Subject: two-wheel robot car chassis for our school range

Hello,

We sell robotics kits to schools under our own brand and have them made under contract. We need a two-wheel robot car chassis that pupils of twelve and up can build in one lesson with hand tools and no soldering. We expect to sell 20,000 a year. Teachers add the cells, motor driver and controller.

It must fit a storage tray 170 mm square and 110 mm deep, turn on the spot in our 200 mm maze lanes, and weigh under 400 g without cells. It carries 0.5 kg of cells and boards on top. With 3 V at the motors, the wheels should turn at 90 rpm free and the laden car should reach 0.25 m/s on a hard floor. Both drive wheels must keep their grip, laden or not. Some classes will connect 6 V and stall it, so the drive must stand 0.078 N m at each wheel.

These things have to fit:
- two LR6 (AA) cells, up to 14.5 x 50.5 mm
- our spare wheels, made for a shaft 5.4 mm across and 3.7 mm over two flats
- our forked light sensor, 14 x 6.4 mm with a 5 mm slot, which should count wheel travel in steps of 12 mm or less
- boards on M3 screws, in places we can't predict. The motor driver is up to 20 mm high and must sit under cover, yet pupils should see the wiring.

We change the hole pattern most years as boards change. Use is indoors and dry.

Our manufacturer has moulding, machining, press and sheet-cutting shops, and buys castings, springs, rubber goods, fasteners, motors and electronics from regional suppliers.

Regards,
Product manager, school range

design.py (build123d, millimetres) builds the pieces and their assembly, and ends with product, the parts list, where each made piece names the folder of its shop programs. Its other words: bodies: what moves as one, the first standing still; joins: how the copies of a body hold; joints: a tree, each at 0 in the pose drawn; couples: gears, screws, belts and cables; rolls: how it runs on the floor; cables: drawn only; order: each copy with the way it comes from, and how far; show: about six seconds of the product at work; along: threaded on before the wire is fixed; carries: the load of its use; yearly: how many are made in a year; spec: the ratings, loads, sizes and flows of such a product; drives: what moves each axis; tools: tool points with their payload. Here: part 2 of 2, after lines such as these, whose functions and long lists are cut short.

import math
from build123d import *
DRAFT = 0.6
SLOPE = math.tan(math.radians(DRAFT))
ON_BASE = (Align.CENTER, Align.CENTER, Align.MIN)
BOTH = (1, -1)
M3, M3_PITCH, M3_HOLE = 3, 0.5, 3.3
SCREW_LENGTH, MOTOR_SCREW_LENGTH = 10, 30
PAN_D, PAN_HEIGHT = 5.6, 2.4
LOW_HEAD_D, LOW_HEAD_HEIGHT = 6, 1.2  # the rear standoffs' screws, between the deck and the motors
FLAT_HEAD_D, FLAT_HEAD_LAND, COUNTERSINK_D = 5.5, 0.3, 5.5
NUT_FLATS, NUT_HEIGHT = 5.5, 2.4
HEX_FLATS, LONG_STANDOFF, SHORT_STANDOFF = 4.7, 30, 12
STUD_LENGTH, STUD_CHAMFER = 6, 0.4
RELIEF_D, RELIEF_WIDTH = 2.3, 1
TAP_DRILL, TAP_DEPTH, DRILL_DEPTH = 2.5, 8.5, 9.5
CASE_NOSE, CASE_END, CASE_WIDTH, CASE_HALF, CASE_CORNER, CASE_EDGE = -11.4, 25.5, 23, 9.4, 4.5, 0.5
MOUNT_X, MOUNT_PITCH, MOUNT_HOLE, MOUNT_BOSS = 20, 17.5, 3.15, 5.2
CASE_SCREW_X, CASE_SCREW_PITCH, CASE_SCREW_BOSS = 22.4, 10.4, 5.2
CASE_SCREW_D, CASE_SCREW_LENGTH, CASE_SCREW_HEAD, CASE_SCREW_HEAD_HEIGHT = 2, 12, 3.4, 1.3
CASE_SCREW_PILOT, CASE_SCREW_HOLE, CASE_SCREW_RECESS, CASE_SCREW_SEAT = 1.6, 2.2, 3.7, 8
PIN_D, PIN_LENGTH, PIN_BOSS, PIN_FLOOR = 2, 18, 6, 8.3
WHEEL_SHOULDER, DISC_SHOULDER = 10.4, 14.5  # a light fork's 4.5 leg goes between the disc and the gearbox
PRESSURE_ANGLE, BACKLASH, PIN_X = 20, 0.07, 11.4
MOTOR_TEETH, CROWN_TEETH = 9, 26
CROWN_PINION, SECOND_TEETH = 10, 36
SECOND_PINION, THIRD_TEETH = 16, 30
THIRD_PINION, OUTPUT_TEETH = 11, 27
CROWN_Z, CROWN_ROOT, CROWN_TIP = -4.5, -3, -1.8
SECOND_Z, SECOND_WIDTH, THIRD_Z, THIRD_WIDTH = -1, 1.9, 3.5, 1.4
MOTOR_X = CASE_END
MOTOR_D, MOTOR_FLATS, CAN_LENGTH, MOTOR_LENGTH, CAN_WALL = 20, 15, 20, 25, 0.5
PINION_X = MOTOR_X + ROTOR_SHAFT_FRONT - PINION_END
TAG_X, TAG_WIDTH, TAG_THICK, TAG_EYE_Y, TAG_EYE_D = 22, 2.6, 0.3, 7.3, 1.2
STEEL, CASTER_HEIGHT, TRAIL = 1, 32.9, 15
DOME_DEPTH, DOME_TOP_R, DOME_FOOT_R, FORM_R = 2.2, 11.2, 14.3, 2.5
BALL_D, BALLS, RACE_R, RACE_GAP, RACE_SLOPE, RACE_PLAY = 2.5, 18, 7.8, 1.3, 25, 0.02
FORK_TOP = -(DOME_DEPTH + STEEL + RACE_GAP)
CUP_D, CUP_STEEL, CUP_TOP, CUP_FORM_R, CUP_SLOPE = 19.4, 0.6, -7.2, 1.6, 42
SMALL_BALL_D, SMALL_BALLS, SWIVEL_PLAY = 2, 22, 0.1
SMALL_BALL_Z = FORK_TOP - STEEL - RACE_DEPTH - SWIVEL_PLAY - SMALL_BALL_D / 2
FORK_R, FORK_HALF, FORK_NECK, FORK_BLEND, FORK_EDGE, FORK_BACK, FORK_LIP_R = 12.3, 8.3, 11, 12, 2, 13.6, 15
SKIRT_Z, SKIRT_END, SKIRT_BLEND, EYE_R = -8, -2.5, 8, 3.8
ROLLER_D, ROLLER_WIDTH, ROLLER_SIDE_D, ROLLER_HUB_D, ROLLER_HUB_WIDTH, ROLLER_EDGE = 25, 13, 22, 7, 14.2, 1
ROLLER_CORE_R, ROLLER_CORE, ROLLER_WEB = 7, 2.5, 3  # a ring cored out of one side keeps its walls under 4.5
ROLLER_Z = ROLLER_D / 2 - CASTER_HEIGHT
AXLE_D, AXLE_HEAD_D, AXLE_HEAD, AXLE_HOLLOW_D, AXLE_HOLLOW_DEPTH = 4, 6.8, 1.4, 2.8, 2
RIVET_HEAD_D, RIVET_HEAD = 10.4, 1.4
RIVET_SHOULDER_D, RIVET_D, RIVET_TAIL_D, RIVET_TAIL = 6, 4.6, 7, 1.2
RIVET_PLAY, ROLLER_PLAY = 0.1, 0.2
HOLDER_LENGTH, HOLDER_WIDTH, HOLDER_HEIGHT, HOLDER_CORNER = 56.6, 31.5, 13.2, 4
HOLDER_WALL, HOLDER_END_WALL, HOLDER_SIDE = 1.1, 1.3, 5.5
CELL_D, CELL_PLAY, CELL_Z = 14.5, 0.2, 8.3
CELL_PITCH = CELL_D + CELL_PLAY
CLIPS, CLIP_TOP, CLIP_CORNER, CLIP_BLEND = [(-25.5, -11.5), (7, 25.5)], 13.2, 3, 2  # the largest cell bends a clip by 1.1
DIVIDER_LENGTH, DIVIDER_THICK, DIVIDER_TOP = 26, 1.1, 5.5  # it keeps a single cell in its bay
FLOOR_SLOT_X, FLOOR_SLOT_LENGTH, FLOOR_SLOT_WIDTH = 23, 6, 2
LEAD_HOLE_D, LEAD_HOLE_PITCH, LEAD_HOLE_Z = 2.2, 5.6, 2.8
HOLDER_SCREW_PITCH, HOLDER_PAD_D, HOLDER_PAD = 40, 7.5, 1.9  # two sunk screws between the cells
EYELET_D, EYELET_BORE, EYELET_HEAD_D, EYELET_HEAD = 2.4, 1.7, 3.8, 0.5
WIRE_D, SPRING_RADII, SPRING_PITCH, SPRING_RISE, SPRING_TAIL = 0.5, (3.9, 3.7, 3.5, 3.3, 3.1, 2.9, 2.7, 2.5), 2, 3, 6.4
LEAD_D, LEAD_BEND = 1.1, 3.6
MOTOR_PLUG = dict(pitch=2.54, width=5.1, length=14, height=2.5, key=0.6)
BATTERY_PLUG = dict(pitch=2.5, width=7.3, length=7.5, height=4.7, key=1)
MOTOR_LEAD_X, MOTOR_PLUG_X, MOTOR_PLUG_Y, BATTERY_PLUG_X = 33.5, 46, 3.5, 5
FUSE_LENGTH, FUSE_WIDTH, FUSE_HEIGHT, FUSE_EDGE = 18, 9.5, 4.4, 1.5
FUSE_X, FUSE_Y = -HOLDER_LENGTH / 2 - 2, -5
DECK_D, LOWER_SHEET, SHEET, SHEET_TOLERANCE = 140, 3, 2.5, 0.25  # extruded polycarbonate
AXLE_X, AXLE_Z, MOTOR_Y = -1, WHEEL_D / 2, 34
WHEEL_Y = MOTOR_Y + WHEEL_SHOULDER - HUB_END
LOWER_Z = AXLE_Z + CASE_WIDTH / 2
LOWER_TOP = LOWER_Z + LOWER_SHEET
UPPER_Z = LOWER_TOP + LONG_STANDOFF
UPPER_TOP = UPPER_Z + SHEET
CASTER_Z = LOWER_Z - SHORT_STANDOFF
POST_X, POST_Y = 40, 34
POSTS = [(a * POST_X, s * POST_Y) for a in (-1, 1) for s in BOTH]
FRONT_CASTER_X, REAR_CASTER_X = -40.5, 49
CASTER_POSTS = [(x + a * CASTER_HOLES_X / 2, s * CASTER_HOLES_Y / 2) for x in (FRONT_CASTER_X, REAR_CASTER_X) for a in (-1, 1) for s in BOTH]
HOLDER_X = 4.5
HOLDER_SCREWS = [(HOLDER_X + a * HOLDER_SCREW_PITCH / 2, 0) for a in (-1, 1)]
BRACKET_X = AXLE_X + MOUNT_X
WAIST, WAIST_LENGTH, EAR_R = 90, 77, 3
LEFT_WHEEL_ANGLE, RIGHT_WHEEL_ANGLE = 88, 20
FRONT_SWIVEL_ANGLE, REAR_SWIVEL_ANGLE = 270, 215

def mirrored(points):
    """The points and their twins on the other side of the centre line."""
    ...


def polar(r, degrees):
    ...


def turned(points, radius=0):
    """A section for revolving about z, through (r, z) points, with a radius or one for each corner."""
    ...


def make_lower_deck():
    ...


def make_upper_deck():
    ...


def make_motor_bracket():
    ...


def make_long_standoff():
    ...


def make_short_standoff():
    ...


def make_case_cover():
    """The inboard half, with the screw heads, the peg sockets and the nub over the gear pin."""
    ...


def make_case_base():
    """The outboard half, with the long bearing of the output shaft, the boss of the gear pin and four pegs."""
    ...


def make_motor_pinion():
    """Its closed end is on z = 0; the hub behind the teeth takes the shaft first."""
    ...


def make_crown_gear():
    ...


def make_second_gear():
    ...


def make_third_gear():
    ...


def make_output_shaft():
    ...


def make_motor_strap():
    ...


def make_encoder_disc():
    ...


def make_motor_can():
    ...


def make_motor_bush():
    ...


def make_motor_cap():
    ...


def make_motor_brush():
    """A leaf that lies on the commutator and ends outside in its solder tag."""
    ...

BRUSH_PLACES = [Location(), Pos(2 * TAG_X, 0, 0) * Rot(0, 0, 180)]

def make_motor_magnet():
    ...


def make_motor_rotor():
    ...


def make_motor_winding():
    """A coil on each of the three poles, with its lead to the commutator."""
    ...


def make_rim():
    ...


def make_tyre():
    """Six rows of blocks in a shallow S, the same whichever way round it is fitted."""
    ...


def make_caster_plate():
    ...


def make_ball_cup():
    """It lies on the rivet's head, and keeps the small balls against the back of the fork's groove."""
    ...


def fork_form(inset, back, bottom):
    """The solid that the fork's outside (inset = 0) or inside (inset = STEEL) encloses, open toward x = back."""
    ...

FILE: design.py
def fork_side():
    """The fork as seen along its axle: a low skirt in front that sweeps down to the eye."""
    def tangent(x, z, way):
        dx, dz = x - TRAIL, z - ROLLER_Z
        r, h = polar(EYE_R, math.degrees(math.atan2(dz, dx) + way * math.acos(EYE_R / math.hypot(dx, dz))))
        return (TRAIL + r, ROLLER_Z + h)

    corner, front = (FORK_BACK, FORK_TOP - FORK_EDGE), -FORK_R - 1
    ahead, behind = tangent(SKIRT_END, SKIRT_Z, 1), tangent(*corner, -1)
    with BuildSketch(Plane.XZ) as side:
        with BuildLine():
            Polyline(behind, corner, (FORK_BACK, 0), (front, 0), (front, SKIRT_Z))
            FilletPolyline((front, SKIRT_Z), (SKIRT_END, SKIRT_Z), ahead, radius=SKIRT_BLEND)
            ThreePointArc(ahead, (TRAIL, ROLLER_Z - EYE_R), behind)
        make_face()
    return side.sketch


def make_caster_fork():
    back, bottom = TRAIL + 2 * EYE_R, ROLLER_Z - 2 * EYE_R
    outer, inner = fork_form(0, back, bottom), fork_form(STEEL, back + 1, bottom - 1)
    with BuildPart() as trim:
        extrude(fork_side(), FORK_R + 1, both=True)
        # the top ends in a round lip over the roller
        with Locations((0, 0, FORK_TOP)):
            Cylinder(FORK_LIP_R, 2 * FORK_EDGE)
    with BuildPart() as fork:
        add(outer)
        add(inner, mode=Mode.SUBTRACT)
        add(trim.part, mode=Mode.INTERSECT)
        Hole(RIVET_SHOULDER_D / 2 + RIVET_PLAY)
        with Locations(Location((TRAIL, 0, ROLLER_Z), (90, 0, 0))):
            Cylinder((AXLE_D + RIVET_PLAY) / 2, 2 * FORK_R, mode=Mode.SUBTRACT)
    return fork.part


RIVET_SEAT = -DOME_DEPTH - STEEL
RIVET_NECK = CUP_TOP - CUP_STEEL


def make_swivel_rivet():
    """As set: its tail clamps the plate on its shoulder, and its head carries the ball cup."""
    with BuildPart() as rivet:
        revolve(turned([(0, RIVET_NECK - RIVET_HEAD), (RIVET_HEAD_D / 2, RIVET_NECK - RIVET_HEAD), (RIVET_HEAD_D / 2, RIVET_NECK),
                        (RIVET_SHOULDER_D / 2, RIVET_NECK), (RIVET_SHOULDER_D / 2, RIVET_SEAT), (RIVET_D / 2, RIVET_SEAT), (RIVET_D / 2, -DOME_DEPTH),
                        (RIVET_TAIL_D / 2, -DOME_DEPTH), (RIVET_TAIL_D / 2, RIVET_TAIL - DOME_DEPTH), (0, RIVET_TAIL - DOME_DEPTH)],
                       [0, 0.8, 0.3, 0, 0, 0, 0, 0, 0.8, 0]), Axis.Z)
    return rivet.part


def make_roller_axle():
    """As set: a solid head on one leg, the hollow end rolled over on the other."""
    r, head, tip, floor = AXLE_D / 2, AXLE_HEAD_D / 2, FORK_HALF + AXLE_HEAD, FORK_HALF - AXLE_HOLLOW_DEPTH / 2
    with BuildPart() as axle:
        revolve(turned([(0, -tip), (head, -tip), (head, -FORK_HALF), (r, -FORK_HALF), (r, FORK_HALF), (head, FORK_HALF), (head, tip),
                        (AXLE_HOLLOW_D / 2 + 0.4, tip), (AXLE_HOLLOW_D / 2, floor), (0, floor)], [0, 1.1, 0, 0, 0, 0.4, 0.8, 0.7, 0.5, 0]), Axis.Z)
    return axle.part


def make_roller():
    """Its bore widens from the middle by the draft of the two core pins."""
    side, hub, bore = ROLLER_WIDTH / 2, ROLLER_HUB_WIDTH / 2, (AXLE_D + ROLLER_PLAY) / 2
    with BuildPart() as roller:
        with BuildSketch(Plane.XZ) as section:
            with BuildLine():
                ThreePointArc((ROLLER_SIDE_D / 2, -side), (ROLLER_D / 2, 0), (ROLLER_SIDE_D / 2, side))
                for s in BOTH:
                    Polyline((ROLLER_SIDE_D / 2, s * side), (ROLLER_HUB_D / 2, s * side), (ROLLER_HUB_D / 2 - 0.3, s * hub),
                             (bore + hub * SLOPE, s * hub), (bore, 0))
            make_face()
            fillet(section.vertices().group_by(Axis.X)[-1], ROLLER_EDGE)
            with Locations((ROLLER_CORE_R, -side)):
                Trapezoid(ROLLER_CORE, ROLLER_WIDTH - ROLLER_WEB, 90 - 2 * DRAFT, align=(Align.CENTER, Align.MIN), mode=Mode.SUBTRACT)
        revolve(axis=Axis.Z)
    return roller.part


# ---------------------------------------------------------------- battery holder

HOLDER_INSIDE = HOLDER_LENGTH / 2 - HOLDER_END_WALL
EYELET_PLACES = [(a, s * CELL_PITCH / 2) for a in (-1, 1) for s in BOTH]


def holder_section(top, inside):
    """Across the holder: upright sides that curl in round the cells; the outer face, or the room that the cells take."""
    half = HOLDER_WIDTH / 2 - inside * HOLDER_WALL
    waist = half - CELL_Z * SLOPE
    with BuildSketch(Plane.YZ) as section:
        Polygon((-half, 0), (half, 0), (waist, CELL_Z), (-waist, CELL_Z), align=None)
        with Locations((0, CELL_Z)):
            SlotCenterToCenter(CELL_PITCH, 2 * waist - CELL_PITCH)
        Rectangle(HOLDER_WIDTH, top, align=(Align.CENTER, Align.MIN), mode=Mode.INTERSECT)
    return section.sketch


def clip_blades():
    """The room under each clip, down through its window in the floor."""
    with BuildPart() as blades:
        with BuildSketch():
            for start, end in CLIPS:
                with Locations(*mirrored([((start + end) / 2, HOLDER_WIDTH / 2 - HOLDER_WALL)])):
                    Rectangle(end - start + 0.6, 6)
        extrude(amount=CLIP_TOP, taper=DRAFT)
        extrude(holder_section(CLIP_TOP, True), HOLDER_LENGTH, both=True, mode=Mode.INTERSECT)
    return blades.part


def holder_holes():
    """Through the end walls: four for the eyelets, and two in front for the leads."""
    eyelets = [(a, y, CELL_Z, EYELET_D + RIVET_PLAY) for a, y in EYELET_PLACES]
    leads = [(-1, s * LEAD_HOLE_PITCH / 2, LEAD_HOLE_Z, LEAD_HOLE_D) for s in BOTH]
    with BuildPart() as holes:
        for a, y, z, d in eyelets + leads:
            with Locations((a * HOLDER_LENGTH / 2, y, z)):
                Cylinder(d / 2, 2 * HOLDER_END_WALL + 0.4, rotation=(0, 90, 0))
    return holes.part


def make_battery_holder():
    with BuildPart() as clips:
        with BuildSketch(Plane.XZ) as side:
            for start, end in CLIPS:
                with Locations(((start + end) / 2, 0)):
                    Trapezoid(end - start + 0.3, CLIP_TOP - 0.1, 89, align=(Align.CENTER, Align.MIN))
            fillet(side.vertices().group_by(Axis.Y)[-1], CLIP_CORNER)
            with Locations(((CLIPS[0][1] + CLIPS[1][0]) / 2, 0)):
                Rectangle(CLIPS[1][0] - CLIPS[0][1] + 1, HOLDER_SIDE, align=(Align.CENTER, Align.MIN))
            fillet(side.vertices().group_by(Axis.Y)[1], CLIP_BLEND)
        extrude(amount=HOLDER_WIDTH, both=True)
        extrude(holder_section(CLIP_TOP, False), HOLDER_LENGTH, both=True, mode=Mode.INTERSECT)
        extrude(holder_section(CLIP_TOP, True), HOLDER_LENGTH, both=True, mode=Mode.SUBTRACT)
    with BuildPart() as holder:
        with BuildSketch(Plane.YZ) as end:
            Trapezoid(HOLDER_WIDTH, HOLDER_HEIGHT, 90 - DRAFT, align=(Align.CENTER, Align.MIN))
            fillet(end.vertices().group_by(Axis.Y)[-1], HOLDER_CORNER)
        extrude(amount=HOLDER_LENGTH / 2, both=True)
        with BuildSketch(Plane.XY.offset(HOLDER_SIDE)):
            Rectangle(2 * HOLDER_INSIDE - 2 * (CELL_Z - HOLDER_SIDE) * SLOPE, 2 * HOLDER_WIDTH)
        extrude(amount=HOLDER_HEIGHT, taper=-DRAFT, mode=Mode.SUBTRACT)
        with BuildSketch(Plane.XY.offset(HOLDER_SIDE)):
            Rectangle(2 * HOLDER_INSIDE - 2 * (CELL_Z - HOLDER_SIDE) * SLOPE, HOLDER_WIDTH - 2 * HOLDER_WALL - 0.2)
        extrude(amount=HOLDER_WALL - HOLDER_SIDE, taper=DRAFT, mode=Mode.SUBTRACT)
        add(clips.part)
        add(clip_blades(), mode=Mode.SUBTRACT)
        add(holder_holes(), mode=Mode.SUBTRACT)
        with BuildSketch(Plane.XY.offset(HOLDER_WALL)):
            Rectangle(DIVIDER_LENGTH, DIVIDER_THICK)
        extrude(amount=DIVIDER_TOP - HOLDER_WALL, taper=DRAFT)
        # a slot in the floor by each plus contact
        with BuildSketch():
            with Locations(*[(s * FLOOR_SLOT_X, s * CELL_PITCH / 2) for s in BOTH]):
                Rectangle(FLOOR_SLOT_WIDTH, FLOOR_SLOT_LENGTH)
        extrude(amount=HOLDER_WALL, mode=Mode.SUBTRACT)
        with Locations(*[(s * HOLDER_SCREW_PITCH / 2, 0, HOLDER_PAD) for s in BOTH]):
            Cylinder(HOLDER_PAD_D / 2, HOLDER_PAD, align=(Align.CENTER, Align.CENTER, Align.MAX))
            CounterSinkHole(M3_HOLE / 2, COUNTERSINK_D / 2, HOLDER_PAD, 90)
    return holder.part


def make_eyelet():
    """As set: its made head lies on the contact at z = 0, inside the holder, and its other end is rolled over outside the wall."""
    grip, bore, r, head = HOLDER_END_WALL + WIRE_D, EYELET_BORE / 2, EYELET_D / 2, EYELET_HEAD_D / 2
    with BuildPart() as eyelet:
        revolve(turned([(bore, -EYELET_HEAD), (head, -EYELET_HEAD), (head, 0), (r, 0), (r, grip), (head, grip), (head, grip + EYELET_HEAD),
                        (bore, grip + EYELET_HEAD)], [0.4, 0.4, 0, 0, 0, 0, 0.3, 0.3]), Axis.Z)
    return eyelet.part


# Wire forms: each move is (radius, degrees, pitch), or (0, length, 0) for a straight
LOOP_R = (EYELET_D + WIRE_D + RIVET_PLAY) / 2
SPIRAL_R = (LOOP_R + SPRING_RADII[0]) / 2
COILS = [(LOOP_R, 150, 0), (SPIRAL_R, 80, 0), (SPIRAL_R, 100, SPRING_RISE), *[(r, 180, SPRING_PITCH) for r in SPRING_RADII]]
CELL_SPRING = dict(start=(LOOP_R, -SPRING_TAIL, WIRE_D / 2), heading=90, moves=[(0, SPRING_TAIL, 0), *COILS])
LINKED_SPRING = dict(start=(0, LOOP_R - CELL_PITCH, WIRE_D / 2), heading=180, moves=[(LOOP_R, 180, 0), (LOOP_R, 90, 0), (0, CELL_PITCH, 0), *COILS])


def wound(start, heading, moves):
    """Wire that is led from start, turning left and rising along z."""
    points = [Vector(start)]
    for radius, amount, pitch in moves:
        at = points[-1]
        if radius:
            centre, steps = at + Vector(*polar(radius, heading + 90)), round(amount / 25)
            turns = [amount * (k + 1) / steps for k in range(steps)]
            points += [centre + Vector(*polar(radius, heading - 90 + turn), pitch * turn / 360) for turn in turns]
            heading += amount
        else:
            points += [at + Vector(*polar(amount * (k + 1) / round(amount), heading)) for k in range(round(amount))]
    with BuildPart() as wire:
        with BuildLine() as path:
            Spline(*points)
        with BuildSketch(Plane(path.line @ 0, z_dir=path.line % 0)):
            Circle(WIRE_D / 2)
        sweep(path=path.line, binormal=path.line.edge().translate((0, 0, HOLDER_HEIGHT)))
    return wire.part


def make_cell_spring():
    """Minus contact: its tail takes the black lead."""
    return wound(**CELL_SPRING)


def make_linked_spring():
    """Minus contact of one cell, whose tail loops round the plus eyelet of the other."""
    return wound(**LINKED_SPRING)


def make_solder_tag():
    with BuildPart() as tag:
        with BuildSketch():
            Circle(EYELET_HEAD_D / 2)
            Rectangle(EYELET_BORE, SPRING_TAIL, align=(Align.CENTER, Align.MIN))
            Circle((EYELET_D + RIVET_PLAY) / 2, mode=Mode.SUBTRACT)
        extrude(amount=WIRE_D)
    return tag.part


def plug(pitch, width, length, height, key):
    """It lies on z = 0 with its key on top; the leads enter at x = 0."""
    with BuildPart() as housing:
        Box(length, width, height, align=(Align.MAX, Align.CENTER, Align.MIN))
        Box(length - key, pitch, height + key, align=(Align.MAX, Align.CENTER, Align.MIN))
        with BuildSketch(Plane.YZ.offset(-length)):
            with Locations((0, height / 2)):
                with GridLocations(pitch, 0, 2, 1):
                    Rectangle(1, 1)
        extrude(amount=length / 2, mode=Mode.SUBTRACT)
    return housing.part


def make_motor_plug():
    return plug(**MOTOR_PLUG)


def make_battery_plug():
    return plug(**BATTERY_PLUG)


def make_fuse():
    """In its sleeve: it lies on z = 0; one lead enters at x = 0, the other at the far end."""
    with BuildPart() as fuse:
        Box(FUSE_LENGTH, FUSE_WIDTH, FUSE_HEIGHT, align=(Align.MAX, Align.CENTER, Align.MIN))
        fillet(fuse.edges().filter_by(Axis.X), FUSE_EDGE)
    return fuse.part


# ---------------------------------------------------------------- standard parts

def cross_recess(top, width):
    with BuildPart() as recess:
        with Locations((0, 0, top)):
            Box(width, width / 4, width)
            Box(width / 4, width, width)
            Cone(width / 6, width * 0.85, width, mode=Mode.INTERSECT)
    return recess.part


def pan_screw(d, length, head_d, head_height):
    with BuildPart() as screw:
        revolve(turned([(0, -length), (d * 0.38, -length), (d / 2, d * 0.12 - length), (d / 2, 0), (head_d / 2, 0), (head_d / 2, head_height), (0, head_height)],
                       [0, 0, 0, 0, 0, head_height * 0.6, 0]), Axis.Z)
        add(cross_recess(head_height, d), mode=Mode.SUBTRACT)
    return screw.part


def make_pan_screw():
    return pan_screw(M3, SCREW_LENGTH, PAN_D, PAN_HEIGHT)


def make_low_head_screw():
    return pan_screw(M3, SCREW_LENGTH, LOW_HEAD_D, LOW_HEAD_HEIGHT)


def make_motor_screw():
    return pan_screw(M3, MOTOR_SCREW_LENGTH, PAN_D, PAN_HEIGHT)


def make_case_screw():
    return pan_screw(CASE_SCREW_D, CASE_SCREW_LENGTH, CASE_SCREW_HEAD, CASE_SCREW_HEAD_HEIGHT)


def make_countersunk_screw():
    """ISO 7046: z = 0 is the top of its cone."""
    tip = FLAT_HEAD_LAND - SCREW_LENGTH
    with BuildPart() as screw:
        revolve(turned([(0, tip), (M3 * 0.38, tip), (M3 / 2, tip + M3 * 0.12), (M3 / 2, (M3 - FLAT_HEAD_D) / 2), (FLAT_HEAD_D / 2, 0),
                        (FLAT_HEAD_D / 2, FLAT_HEAD_LAND), (0, FLAT_HEAD_LAND)]), Axis.Z)
        add(cross_recess(FLAT_HEAD_LAND, M3), mode=Mode.SUBTRACT)
    return screw.part


def make_nut():
    r = NUT_FLATS / 2
    with BuildPart() as nut:
        with BuildSketch():
            RegularPolygon(r, 6, major_radius=False)
        extrude(amount=NUT_HEIGHT)
        revolve(turned([(M3 / 2, 0), (r, 0), (r + 0.6, 0.35), (r + 0.6, NUT_HEIGHT - 0.35), (r, NUT_HEIGHT), (M3 / 2, NUT_HEIGHT)]), Axis.Z, mode=Mode.INTERSECT)
    return nut.part


def make_gear_pin():
    with BuildPart() as pin:
        Cylinder(PIN_D / 2, PIN_LENGTH, align=ON_BASE)
        chamfer(pin.edges().filter_by(GeomType.CIRCLE), 0.2)
    return pin.part


def steel_ball(diameter):
    with BuildPart() as ball:
        Sphere(diameter / 2)
    return ball.part


def make_ball():
    return steel_ball(BALL_D)


def make_small_ball():
    return steel_ball(SMALL_BALL_D)


# ---------------------------------------------------------------- places

# Left (-y) first, then right: each gearbox has its cover inboard
SIDES = (-1, 1)
GEARBOXES = [Location((AXLE_X, s * MOTOR_Y, AXLE_Z), (s * 90, 0, 0)) for s in SIDES]
MOTORS = [box * Pos(MOTOR_X, 0, 0) for box in GEARBOXES]
CASTERS = [Pos(x, 0, CASTER_Z) for x in (FRONT_CASTER_X, REAR_CASTER_X)]
FORKS = [caster * Rot(0, 0, angle) for caster, angle in zip(CASTERS, (FRONT_SWIVEL_ANGLE, REAR_SWIVEL_ANGLE))]
ROLLERS = [fork * Location((TRAIL, 0, ROLLER_Z), (s * 90, 0, 0)) for fork, s in zip(FORKS, SIDES)]  # they go in either way round
HOLDER = Pos(HOLDER_X, 0, UPPER_TOP)
CONTACTS = [HOLDER * Location((a * HOLDER_INSIDE, y, CELL_Z), (0, -a * 90, 0)) for a, y in EYELET_PLACES]
# The front spring's tail and the solder tag point at the two lead holes
TO_LEAD_HOLE = math.degrees(math.atan2(CELL_Z - LEAD_HOLE_Z, (CELL_PITCH - LEAD_HOLE_PITCH) / 2))
TAIL_ANGLE = TO_LEAD_HOLE - math.degrees(math.atan2(LOOP_R, SPRING_TAIL))


def meshing(angle, teeth, other_teeth, toward):
    """The angle of a gear that meshes with one at that angle, and lies toward 0 (+x) or 180 of it."""
    return toward + 180 - 180 / other_teeth - (angle - toward) * teeth / other_teeth


def train(box, wheel):
    """Where the turning parts of a gearbox stand when its wheel is at that angle."""
    third = meshing(wheel, OUTPUT_TEETH, THIRD_PINION, 0)
    second = meshing(third, THIRD_TEETH, SECOND_PINION, 180)
    crown = meshing(second, SECOND_TEETH, CROWN_PINION, 0)
    rotor = Rot(crown * CROWN_TEETH / MOTOR_TEETH, 0, 0)
    return {"shaft": box * Rot(0, 0, wheel), "third": box * Location((PIN_X, 0, THIRD_Z), third), "second": box * Location((0, 0, SECOND_Z), second),
            "crown": box * Location((PIN_X, 0, CROWN_Z), crown), "pinion": box * rotor * Location((PINION_X, 0, 0), (0, 90, 0)),
            "rotor": box * rotor * Pos(MOTOR_X, 0, 0), "wheel": box * Rot(0, 0, wheel) * Location((0, 0, MOTOR_Y - WHEEL_Y), (180, 0, 0))}


TRAINS = [train(box, angle) for box, angle in zip(GEARBOXES, (LEFT_WHEEL_ANGLE, RIGHT_WHEEL_ANGLE))]
OVER = Rot(180, 0, 0)

if __name__ == "__main__":
    bracket, long_standoff, short_standoff = make_motor_bracket(), make_long_standoff(), make_short_standoff()
    base, cover, strap, disc = make_case_base(), make_case_cover(), make_motor_strap(), make_encoder_disc()
    motor_pinion, crown_gear, second_gear, third_gear, output_shaft = make_motor_pinion(), make_crown_gear(), make_second_gear(), make_third_gear(), make_output_shaft()
    can, bush, cap, brush, magnet = make_motor_can(), make_motor_bush(), make_motor_cap(), make_motor_brush(), make_motor_magnet()
    rotor, winding, rim, tyre = make_motor_rotor(), make_motor_winding(), make_rim(), make_tyre()
    plate, fork, rivet, axle, roller, ball = make_caster_plate(), make_caster_fork(), make_swivel_rivet(), make_roller_axle(), make_roller(), make_ball()
    cup, small_ball, eyelet, low_head, motor_plug = make_ball_cup(), make_small_ball(), make_eyelet(), make_low_head_screw(), make_motor_plug()
    pan, countersunk, motor_screw, case_screw, nut, pin = make_pan_screw(), make_countersunk_screw(), make_motor_screw(), make_case_screw(), make_nut(), make_gear_pin()
    clamp = CASE_HALF + SHEET
    assembly = Compound(children=[
        Pos(0, 0, LOWER_Z) * make_lower_deck(),  # Lower deck-1
        Pos(0, 0, UPPER_Z) * make_upper_deck(),  # Upper deck-1
        *[Pos(x, y, LOWER_TOP) * long_standoff for x, y in POSTS],  # Long standoff
        *[Pos(x, y, LOWER_Z) * OVER * short_standoff for x, y in CASTER_POSTS],  # Short standoff
        *[Pos(x, y, LOWER_Z) * OVER * pan for x, y in POSTS[:2]],  # Pan screw
        *[Pos(x, y, LOWER_Z) * OVER * low_head for x, y in POSTS[2:]],  # Low-head screw
        *[Pos(x, y, LOWER_TOP) * countersunk for x, y in CASTER_POSTS],  # Countersunk screw
        *[Pos(x, y, UPPER_TOP + HOLDER_PAD) * countersunk for x, y in HOLDER_SCREWS],  # Countersunk screw
        *[Pos(x, y, UPPER_TOP) * nut for x, y in POSTS],  # Nut
        *[Pos(x, y, CASTER_Z - STEEL) * OVER * nut for x, y in CASTER_POSTS],  # Nut
        *[box * Pos(MOUNT_X, s * MOUNT_PITCH / 2, clamp) * nut for box in GEARBOXES for s in BOTH],  # Nut
        *[Pos(x, y, UPPER_Z) * OVER * nut for x, y in HOLDER_SCREWS],  # Nut
        *[box * Pos(MOUNT_X, s * MOUNT_PITCH / 2, -clamp) * OVER * motor_screw for box in GEARBOXES for s in BOTH],  # Motor screw
        *[Location((BRACKET_X, s * MOTOR_Y + y, AXLE_Z), (90, 0, 0)) * bracket for s in SIDES for y in (clamp, -CASE_HALF)],  # Motor bracket
        *[box * OVER * base for box in GEARBOXES],  # Case base
        *[box * cover for box in GEARBOXES],  # Case cover
        *[box * Pos(CASE_SCREW_X, s * CASE_SCREW_PITCH / 2, CASE_SCREW_SEAT) * case_screw for box in GEARBOXES for s in BOTH],  # Case screw
        *[box * Pos(PIN_X, 0, -PIN_FLOOR) * pin for box in GEARBOXES],  # Gear pin
        *[box * strap for box in GEARBOXES],  # Motor strap
        *[motor * can for motor in MOTORS],  # Motor can
        *[motor * bush for motor in MOTORS],  # Motor bush
        *[motor * cap for motor in MOTORS],  # Motor cap
        *[motor * place * brush for motor in MOTORS for place in BRUSH_PLACES],  # Motor brush
        *[motor * Rot(a, 0, 0) * magnet for motor in MOTORS for a in (0, 180)],  # Motor magnet
        *[at["rotor"] * rotor for at in TRAINS],  # Motor rotor
        *[at["rotor"] * winding for at in TRAINS],  # Motor winding
        *[at["pinion"] * motor_pinion for at in TRAINS],  # Motor pinion
        *[at["crown"] * crown_gear for at in TRAINS],  # Crown gear
        *[at["second"] * second_gear for at in TRAINS],  # Second gear
        *[at["third"] * third_gear for at in TRAINS],  # Third gear
        *[at["shaft"] * output_shaft for at in TRAINS],  # Output shaft
        *[at["shaft"] * Pos(0, 0, DISC_SHOULDER) * disc for at in TRAINS],  # Encoder disc
        *[at["wheel"] * rim for at in TRAINS],  # Rim
        *[at["wheel"] * tyre for at in TRAINS],  # Tyre
        *[caster * plate for caster in CASTERS],  # Caster plate
        *[caster * rivet for caster in CASTERS],  # Swivel rivet
        *[caster * Pos(*polar(RACE_R, 360 * k / BALLS), FORK_TOP + RACE_GAP / 2) * ball for caster in CASTERS for k in range(BALLS)],  # Ball
        *[caster * Pos(*polar(RACE_R, 360 * k / SMALL_BALLS), SMALL_BALL_Z) * small_ball for caster in CASTERS for k in range(SMALL_BALLS)],  # Small ball
        *[caster * cup for caster in CASTERS],  # Ball cup
        *[place * fork for place in FORKS],  # Caster fork
        *[place * axle for place in ROLLERS],  # Roller axle
        *[place * roller for place in ROLLERS],  # Roller
        HOLDER * make_battery_holder(),  # Battery holder-1
        *[place * Pos(0, 0, WIRE_D) * OVER * eyelet for place in CONTACTS],  # Eyelet
        CONTACTS[0] * Rot(0, 0, TAIL_ANGLE) * make_cell_spring(),  # Cell spring-1
        CONTACTS[1] * Rot(0, 0, -TO_LEAD_HOLE) * make_solder_tag(),  # Solder tag-1
        CONTACTS[3] * Rot(0, 0, 180) * make_linked_spring(),  # Linked spring-1
        HOLDER * Location((BATTERY_PLUG_X, -CELL_PITCH / 2, HOLDER_WALL), 180) * make_battery_plug(),  # Battery plug-1
        HOLDER * Pos(FUSE_X, FUSE_Y, 0) * make_fuse(),  # Fuse-1
        *[Location((MOTOR_PLUG_X, s * MOTOR_PLUG_Y, LOWER_TOP), 180) * motor_plug for s in SIDES],  # Motor plug
    ])


# ---------------------------------------------------------------- how it works and goes together

UP, DOWN, BACK, AHEAD = [0, 0, 1], [0, 0, -1], [1, 0, 0], [-1, 0, 0]
WHEEL_AXIS = [0, -1, 0]
WHEELS = [(1, "left", -1), (2, "right", 1)]
SWIVELS = [(1, "front"), (2, "rear")]
MOTOR = "size 130 brushed DC motor 3 to 6 V 1.2 A"
# On 6 V a gearmotor stalls at 1.2 A and 0.078 N m (0.8 kgf cm), which its gears are sized for.
# The drives are rated on the holder's 3 V: 90 rpm without load, 0.015 N m running and 0.033 N m stalled.
VOLTS, FULL_VOLTS, FULL_AMPS, FULL_TORQUE, FREE_AMPS, RUNNING_AMPS = 3, 6, 1.2, 0.078, 0.15, 0.35
RUNNING_TORQUE, PEAK_TORQUE = (round(FULL_TORQUE * (amps - FREE_AMPS) / (FULL_AMPS - FREE_AMPS), 3) for amps in (RUNNING_AMPS, FULL_AMPS * VOLTS / FULL_VOLTS))
WHEEL_SPEED, PAYLOAD = 540, 0.5
MOTOR_PLUGS = ["Motor plug-1", "Motor plug-2"]
RUN, SWING = 300, 50


def copies(name, first, count):
    return [f"{name}-{first + k}" for k in range(count)]


def share(name, unit, count):
    """The copies that belong to the first or second gearmotor or caster."""
    return copies(name, (unit - 1) * count + 1, count)


def put(what, way, travel):
    return {"put": what if isinstance(what, list) else [what], "from": list(way), "travel": travel}


def thread(male, start, end, d=M3, pitch=M3_PITCH):
    return {"male": male, "d": d, "pitch": pitch, "from": [0, 0, start], "to": [0, 0, end]}


def made(folder, material, finish, **more):
    return {"folder": folder, "material": material, "finish": finish, **more}


def bought_standoff(length, grams):
    return {"bought": f"hexagon standoff M3 x {length}, male and female, with a {STUD_LENGTH} mm stud", "material": "brass C360", "finish": "brass", "grams": grams,
            "threads": [thread(False, 0, TAP_DEPTH), thread(True, length + RELIEF_WIDTH, length + STUD_LENGTH)]}


def drive_bodies(n, side):
    return {f"{side} wheel": [f"{piece}-{n}" for piece in ("Output shaft", "Encoder disc", "Rim", "Tyre")],
            f"{side} third gear": [f"Third gear-{n}"], f"{side} second gear": [f"Second gear-{n}"], f"{side} crown gear": [f"Crown gear-{n}"],
            f"{side} rotor": [f"Motor rotor-{n}", f"Motor winding-{n}", f"Motor pinion-{n}"]}


def hinge(name, at, axis, on="frame"):
    return {"name": name, "type": "hinge", "on": on, "moves": name, "at": list(at), "axis": list(axis)}

def drive_joints(side, s):
    shaft, pin = (AXLE_X, s * MOTOR_Y, AXLE_Z), (AXLE_X + PIN_X, s * MOTOR_Y, AXLE_Z)
    return [hinge(f"{side} wheel", shaft, WHEEL_AXIS), hinge(f"{side} third gear", pin, WHEEL_AXIS), hinge(f"{side} second gear", shaft, WHEEL_AXIS),
            hinge(f"{side} crown gear", pin, WHEEL_AXIS), hinge(f"{side} rotor", (AXLE_X + MOTOR_X, s * MOTOR_Y, AXLE_Z), BACK)]


def drive_couples(n, side, s):
    stages = [("third gear", "wheel", -OUTPUT_TEETH / THIRD_PINION, "Third gear", "Output shaft"),
              ("second gear", "third gear", -THIRD_TEETH / SECOND_PINION, "Second gear", "Third gear"),
              ("crown gear", "second gear", -SECOND_TEETH / CROWN_PINION, "Crown gear", "Second gear"),
              ("rotor", "crown gear", s * CROWN_TEETH / MOTOR_TEETH, "Motor pinion", "Crown gear")]
    return [{"follows": f"{side} {a}", "drive": f"{side} {b}", "ratio": ratio, "between": [f"{c}-{n}", f"{d}-{n}"]} for a, b, ratio, c, d in stages]


def drive_joins(n):
    pairs = [("Motor pinion", "Motor rotor", "press"), ("Encoder disc", "Output shaft", "press"), ("Rim", "Output shaft", "press"),
             ("Gear pin", "Case base", "press"),
             ("Tyre", "Rim", "snap"),  # no barb: it is stretched over the flanges and the spine, and its stretch carries the torque by friction
             ("Motor strap", "Case base", "snap"), ("Motor strap", "Case cover", "snap")]  # stretched and hooked over the lugs
    return [[f"{a}-{n}", f"{b}-{n}", how] for a, b, how in pairs]


def gearmotor_steps(n, side, s):
    inboard, outboard = [0, -s, 0], [0, s, 0]
    motor = [f"Motor {part}-{n}" for part in ("can", "bush", "cap", "rotor", "winding")] + share("Motor brush", n, 2) + share("Motor magnet", n, 2)
    return [{"group": f"{side} motor", "steps": [{"put": motor}, put(f"Motor pinion-{n}", AHEAD, 10)]},
            {"group": f"{side} gearmotor", "steps": [
                {"put": [f"Case base-{n}"]}, put(f"Gear pin-{n}", inboard, 15), put(f"Crown gear-{n}", inboard, 20), put(f"Second gear-{n}", inboard, 20),
                put(f"@{side} motor", inboard, 25), put(f"Third gear-{n}", inboard, 15), put(f"Output shaft-{n}", inboard, 35), put(f"Case cover-{n}", inboard, 25),
                put(share("Case screw", n, 2), inboard, 15), put(f"Motor strap-{n}", BACK, 30), put(f"Encoder disc-{n}", inboard, 10)]},
            {"group": f"{side} road wheel", "steps": [{"put": [f"Rim-{n}"]}, put(f"Tyre-{n}", outboard, 30)]}]


def mounting_steps(n, side, s):
    return [put(share("Motor bracket", n, 2), UP, 35), put(f"@{side} gearmotor", DOWN, 40),
            put(share("Motor screw", n, 2), [0, s, 0], 35), put(copies("Nut", 11 + 2 * n, 2), [0, -s, 0], 8)]


def caster_steps(n, end):
    along, balls, small = tuple(ROLLERS[n - 1].z_axis.direction), share("Ball", n, BALLS), share("Small ball", n, SMALL_BALLS)
    nuts = [put(f"Nut-{4 * n + 1 + k}", [0, BOTH[k % 2], 0], 12) for k in range(4)]
    return {"group": f"{end} caster", "steps": [
        {"put": [f"Ball cup-{n}"]}, put(small[::2], UP, 8), put(small[1::2], UP, 8), put(f"Caster fork-{n}", UP, 25),
        put(balls[::2], UP, 8), put(balls[1::2], UP, 8), put(f"Caster plate-{n}", UP, 10), put(f"Swivel rivet-{n}", DOWN, 30),
        put(f"Roller-{n}", DOWN, 25), put(f"Roller axle-{n}", [-v for v in along], 25), *nuts, put(share("Short standoff", n, 4), UP, 10)]}


def contact_steps(name, contact, eyelets, inward):
    """The eyelets are threaded through their contact and carry it into the wall on the anvil; they are rolled over from outside."""
    return [{"group": name, "steps": [{"put": [contact]}, put(eyelets, inward, 15)]}, {"put": [f"@{name}"], "path": [[4 * v for v in inward], [0, 0, 20]]}]


CONTACT_STEPS = [contact_steps("minus contact", "Cell spring-1", ["Eyelet-1"], BACK), contact_steps("plus contact", "Solder tag-1", ["Eyelet-2"], BACK),
                 contact_steps("link", "Linked spring-1", copies("Eyelet", 3, 2), AHEAD)]
HOLDER_STEPS = [*[aside for aside, fit in CONTACT_STEPS], {"group": "holder", "steps": [{"put": ["Battery holder-1"]}, *[fit for aside, fit in CONTACT_STEPS]]},
                {"group": "top", "steps": [{"put": ["Upper deck-1"]}, put("@holder", UP, 15), put(copies("Countersunk screw", 9, 2), UP, 25),
                                           put(copies("Nut", 17, 2), DOWN, 8), put("Battery plug-1", UP, 15), put("Fuse-1", UP, 15)]}]


def lead(colour, route):
    """A lead along (point, direction) pairs."""
    return {"d": LEAD_D, "finish": f"{colour} plastic", "through": [["frame", [round(v, 2) for v in at], list(to)] for at, to in route]}


def beside(route, offset):
    """One lead of a pair, so far to the left of their common route."""
    return [(Vector(at) + Vector(-to[1], to[0]).normalized() * offset, to) for at, to in route]


def battery_route(s):
    """From its contact straight out through the front wall, and over it into the empty holder, where it is stowed until the cells go in."""
    front, hole, pair, bay = -HOLDER_LENGTH / 2, s * LEAD_HOLE_PITCH / 2, s * (LEAD_D / 2 + 0.05), CELL_PITCH / 2
    arch, entry, turn = HOLDER_HEIGHT + 2, HOLDER_WALL + BATTERY_PLUG["height"] / 2, DIVIDER_LENGTH / 2 + 3
    out = [((WIRE_D / 2 - HOLDER_INSIDE, hole, LEAD_HOLE_Z), AHEAD), ((front, hole, LEAD_HOLE_Z), AHEAD),
           ((front - LEAD_BEND, hole * 0.75, LEAD_HOLE_Z + LEAD_BEND), (0, -s * 0.3, 1)), ((front - LEAD_BEND, pair, arch - LEAD_BEND), UP)]
    if s < 0:  # the red lead goes on from the fuse's far end, and back over it
        far, r = FUSE_X - FUSE_LENGTH, LEAD_BEND + 0.5
        out = [((far, FUSE_Y, LEAD_HOLE_Z), AHEAD), ((far - r, FUSE_Y, LEAD_HOLE_Z + r), UP), ((far, FUSE_Y, LEAD_HOLE_Z + 2 * r), BACK)]
    coil = [((front, 0, arch), BACK), ((-turn - 3, -1, 11.5), (1, -0.3, -0.5)), ((-6, -bay, CELL_Z), BACK), ((turn - bay, -bay, CELL_Z), BACK),
            ((turn, 0, 6), (0, 1, -0.3)), ((turn - bay, bay, entry), AHEAD), ((bay - turn, bay, entry), AHEAD), ((-turn, 0, entry), (0, -1, 0)), ((bay - turn, -bay, entry), BACK)]
    end = beside([((BATTERY_PLUG_X, -bay, entry), BACK)], s * BATTERY_PLUG["pitch"] / 2)
    return [(HOLDER.position + at, to) for at, to in out + beside(coil, pair) + end]


def fuse_route():
    """The first piece of the red lead, from the solder tag straight out through the front wall to the fuse."""
    return [(HOLDER.position + (x, -LEAD_HOLE_PITCH / 2, LEAD_HOLE_Z), AHEAD) for x in (WIRE_D / 2 - HOLDER_INSIDE, -HOLDER_LENGTH / 2, FUSE_X)]


def motor_route(s, lower):
    """From a solder tag under the strap, which grips it, round the deck's edge, and in a slack loop to the plug"""
    tag, flat, side = AXLE_X + MOTOR_X + TAG_X, MOTOR_Y + MOTOR_FLATS / 2, -1 if lower else 1
    under_strap, x, z, pair = flat + LEAD_D / 2, MOTOR_LEAD_X, LOWER_TOP + LEAD_D / 2 + 0.05, side * (LEAD_D / 2 + 0.05)
    if lower:
        start = [((tag, flat + TAG_THICK, AXLE_Z - TAG_EYE_Y), (-1, 0.3, 0.6)), ((tag - 4, under_strap, AXLE_Z - 4.5), (-1, 0, 1)),
                 ((tag - 8.8, under_strap, AXLE_Z + 4.5), (-0.2, 0, 1))]
    else:
        start = [((tag, flat + TAG_THICK, AXLE_Z + TAG_EYE_Y), (-0.2, 0.2, -1)), ((tag - 4, under_strap, AXLE_Z + 3.2), AHEAD),
                 ((tag - 7.5, under_strap, AXLE_Z + 5.3), (-0.5, 0, 1))]
    inboard, near, r = (0, -1, 0), 1.3, LEAD_BEND + 0.5
    loop = [((x, WAIST / 2 - 2.5, z + 1.3), inboard), ((x, POST_Y, z), inboard), ((x, near + 4 * r, z), inboard), ((x - 2 * r, near + 2 * r, z), AHEAD),
            ((AXLE_X - r, near + 2 * r, z), AHEAD), ((AXLE_X - 2 * r, near + r, z), inboard), ((AXLE_X - r, near, z), BACK), ((x, near, z), BACK)]
    end = beside([((MOTOR_PLUG_X, MOTOR_PLUG_Y, LOWER_TOP + MOTOR_PLUG["height"] / 2), BACK)], side * MOTOR_PLUG["pitch"] / 2)
    route = [*start, ((x + 1.5 * pair + 0.5, WAIST / 2 + 1.3, LOWER_TOP - 1.9), (-0.3, 0, 1)), *beside(loop, pair), *end]
    return [tuple((u, s * v, w) for u, v, w in step) for step in route]


def drive(place, covered, trail, seconds):
    """The robot at that place, after so long a way, with its rollers trailing toward that angle."""
    rolled = -math.degrees(covered / (ROLLER_D / 2))
    return {"move": {"roll": place, "front swivel": trail - FRONT_SWIVEL_ANGLE, "rear swivel": trail - REAR_SWIVEL_ANGLE,
                     "front roller": rolled, "rear roller": rolled}, "seconds": seconds}


product = {
    "name": "Round double-deck two-wheel robot chassis",
    "yearly": 20000,
    "pieces": {
        "Lower deck": made("lower_deck", "polycarbonate", "clear"),
        "Upper deck": made("upper_deck", "polycarbonate", "clear"),
        "Motor bracket": made("motor_bracket", "polycarbonate", "clear"),
        "Case base": made("case_base", "ABS", "#f0e02a plastic"),
        "Case cover": made("case_cover", "ABS", "#f0e02a plastic"),
        "Motor pinion": made("motor_pinion", "PA6", "white plastic"),
        "Crown gear": made("crown_gear", "acetal (POM)", "white plastic"),
        "Second gear": made("second_gear", "PA6", "white plastic"),
        "Third gear": made("third_gear", "acetal (POM)", "white plastic"),
        "Output shaft": made("output_shaft", "acetal (POM)", "white plastic"),
        "Motor strap": made("motor_strap", "TPE", "clear"),
        "Encoder disc": made("encoder_disc", "ABS", "black plastic"),
        "Rim": made("rim", "ABS", "#f8e414 plastic"),
        "Tyre": made("tyre", "rubber NR", "black rubber"),
        "Caster plate": made("caster_plate", "steel DC01", "zinc steel"),
        "Caster fork": made("caster_fork", "steel DC01", "zinc steel"),
        "Ball cup": made("ball_cup", "steel DC01", "zinc steel"),
        "Swivel rivet": made("swivel_rivet", "cold-heading steel C10C", "zinc steel", set=True),
        "Roller axle": made("roller_axle", "cold-heading steel C10C", "zinc steel", set=True),
        "Roller": made("roller", "PP", "white plastic"),
        "Battery holder": made("battery_holder", "ABS", "black plastic"),
        "Eyelet": made("eyelet", "brass C260", "brass", set=True),
        "Cell spring": made("cell_spring", "spring steel", "nickel", flexible=True),
        "Linked spring": made("linked_spring", "spring steel", "nickel", flexible=True),
        "Motor can": {"bought": MOTOR, "material": "steel DC01", "finish": "zinc steel", "grams": 5.5},
        "Motor cap": {"bought": MOTOR, "material": "PA6", "finish": "black plastic", "grams": 1.2},
        "Motor brush": {"bought": MOTOR, "material": "phosphor bronze", "finish": "brass", "grams": 0.1},
        "Motor magnet": {"bought": MOTOR, "material": "ferrite", "finish": "dark grey plastic", "grams": 1.8},
        "Motor rotor": {"bought": MOTOR, "material": "electrical steel M400-50A", "finish": "steel", "grams": 5},
        "Motor winding": {"bought": MOTOR, "material": "copper", "finish": "copper", "grams": 2},
        "Motor bush": {"bought": MOTOR, "material": "sintered bronze", "finish": "bronze", "grams": 0.2},
        "Gear pin": {"bought": f"ISO2338 {PIN_D}x{PIN_LENGTH}"},
        "Ball": {"bought": f"BALL {BALL_D}"},
        "Small ball": {"bought": f"BALL {SMALL_BALL_D}"},
        "Long standoff": bought_standoff(LONG_STANDOFF, 4.7),
        "Short standoff": bought_standoff(SHORT_STANDOFF, 1.8),
        "Nut": {"bought": "ISO4032 M3"},
        "Pan screw": {"bought": f"ISO7045 M3x{SCREW_LENGTH}"},
        "Motor screw": {"bought": f"ISO7045 M3x{MOTOR_SCREW_LENGTH}"},
        "Low-head screw": {"bought": f"wafer-head cross-recess screw M3 x {SCREW_LENGTH}", "material": "steel", "finish": "zinc steel", "grams": 0.7,
                           "threads": [thread(True, 0, -SCREW_LENGTH)]},
        "Countersunk screw": {"bought": f"countersunk cross-recess screw ISO 7046 M3 x {SCREW_LENGTH}", "material": "steel", "finish": "zinc steel", "grams": 0.6,
                              "threads": [thread(True, (M3 - FLAT_HEAD_D) / 2, FLAT_HEAD_LAND - SCREW_LENGTH)]},
        "Case screw": {"bought": f"thread-forming pan screw for plastics {CASE_SCREW_D} x {CASE_SCREW_LENGTH}", "material": "steel", "finish": "zinc steel", "grams": 0.3,
                       "threads": [thread(True, 0, -CASE_SCREW_LENGTH, CASE_SCREW_D, -0.8)]},
        "Solder tag": {"bought": "solder tag with a 2.5 mm eye", "material": "brass C260", "finish": "brass", "grams": 0.06},
        "Battery plug": {"bought": "keyed plug JST XHP-2, 3 A", "material": "PA6", "finish": "black plastic", "grams": 0.25},
        "Motor plug": {"bought": "keyed two-way crimp plug, 2.54 mm pitch, 3 A", "material": "PA6", "finish": "black plastic", "grams": 0.25},
        "Fuse": {"bought": "resettable fuse, 1.35 A hold, 2.7 A trip, in a shrunk sleeve", "material": "PP", "finish": "black plastic", "grams": 0.8},
    },
    "bodies": {"frame": [],
               **{name: parts for n, side, s in WHEELS for name, parts in drive_bodies(n, side).items()},
               **{f"{end} swivel": [f"Caster fork-{n}", f"Roller axle-{n}"] for n, end in SWIVELS},
               **{f"{end} roller": [f"Roller-{n}"] for n, end in SWIVELS}},
    "joins": [*drive_joins(1), *drive_joins(2),
              *[[f"Swivel rivet-{n}", f"Caster plate-{n}", "stake"] for n, end in SWIVELS],
              *[[f"Roller axle-{n}", f"Caster fork-{n}", "stake"] for n, end in SWIVELS],
              *[[eyelet, "Battery holder-1", "stake"] for eyelet in copies("Eyelet", 1, 4)],
              # until the buyer's driver takes them, the plugs lie loose on their leads
              *[[name, "Lower deck-1", "rests"] for name in MOTOR_PLUGS], ["Battery plug-1", "Battery holder-1", "rests"],
              ["Fuse-1", "Upper deck-1", "rests"]],  # kept by its own leads
    "joints": [*[joint for n, side, s in WHEELS for joint in drive_joints(side, s)],
               *[hinge(f"{end} swivel", CASTERS[n - 1].position, UP) for n, end in SWIVELS],
               *[hinge(f"{end} roller", ROLLERS[n - 1].position, FORKS[n - 1].y_axis.direction, f"{end} swivel") for n, end in SWIVELS]],
    "couples": [couple for wheel in WHEELS for couple in drive_couples(*wheel)],
    "drives": [{"joint": f"{side} wheel", "by": [f"Motor can-{n}", f"Motor rotor-{n}"], "rated": RUNNING_TORQUE, "peak": PEAK_TORQUE, "speed": WHEEL_SPEED, "brake": False}
               for n, side, s in WHEELS],
    "tools": [{"on": "Upper deck-1", "at": [0, 0, UPPER_TOP], "payload_kg": PAYLOAD}],
    "carries": [{"on": ["Upper deck-1"], "newtons": 10 * PAYLOAD}],
    "rolls": {"along": AHEAD, "wheels": [[f"{side} wheel", f"Tyre-{n}"] for n, side, s in WHEELS]},
    # One rail: 3 V from two AA cells in series, on the battery plug (red is plus), 1.2 A with both motors stalled; its leads are 140 long, the red one about 175 over its fuse.
    # Each motor takes 0.6 A at most from it (1.2 A on 6 V) through its own plug, on 24 AWG leads 160 long.
    # These pass up through the slots above them, and reach a driver anywhere on either deck.
    # The kit is sold without cells, switch, driver or light forks: the circuit is open until the buyer's dual H-bridge takes the three plugs.
    "cables": [lead("red", fuse_route()), lead("red", battery_route(-1)), lead("black", battery_route(1)),
               *[lead(colour, motor_route(s, lower)) for s in SIDES for colour, lower in (("red", False), ("black", True))]],
    "order": [*[step for wheel in WHEELS for step in gearmotor_steps(*wheel)], *[caster_steps(*swivel) for swivel in SWIVELS], *HOLDER_STEPS,
              {"put": ["Lower deck-1"]}, put(copies("Long standoff", 1, 4), UP, 10), put(copies("Pan screw", 1, 2) + copies("Low-head screw", 1, 2), DOWN, 15),
              *[step for wheel in WHEELS for step in mounting_steps(*wheel)],
              *[put(f"@{end} caster", DOWN, 30) for n, end in SWIVELS], put(copies("Countersunk screw", 1, 8), UP, 15),
              *[put(f"@{side} road wheel", [0, s, 0], 30) for n, side, s in WHEELS],
              put(MOTOR_PLUGS, UP, 40), put("@top", UP, 15), put(copies("Nut", 1, 4), UP, 8)],
    "show": [drive(SWING, SWING, 360, 0.9), drive(RUN, RUN, 360, 2), drive(RUN - SWING, RUN + SWING, 540, 1.1), drive(0, 2 * RUN, 540, 2)],
    "spec": {"grams": 334, "volts": VOLTS, "loads": [{"joint": f"{side} wheel", "newton_metres": FULL_TORQUE} for n, side, s in WHEELS]},
}
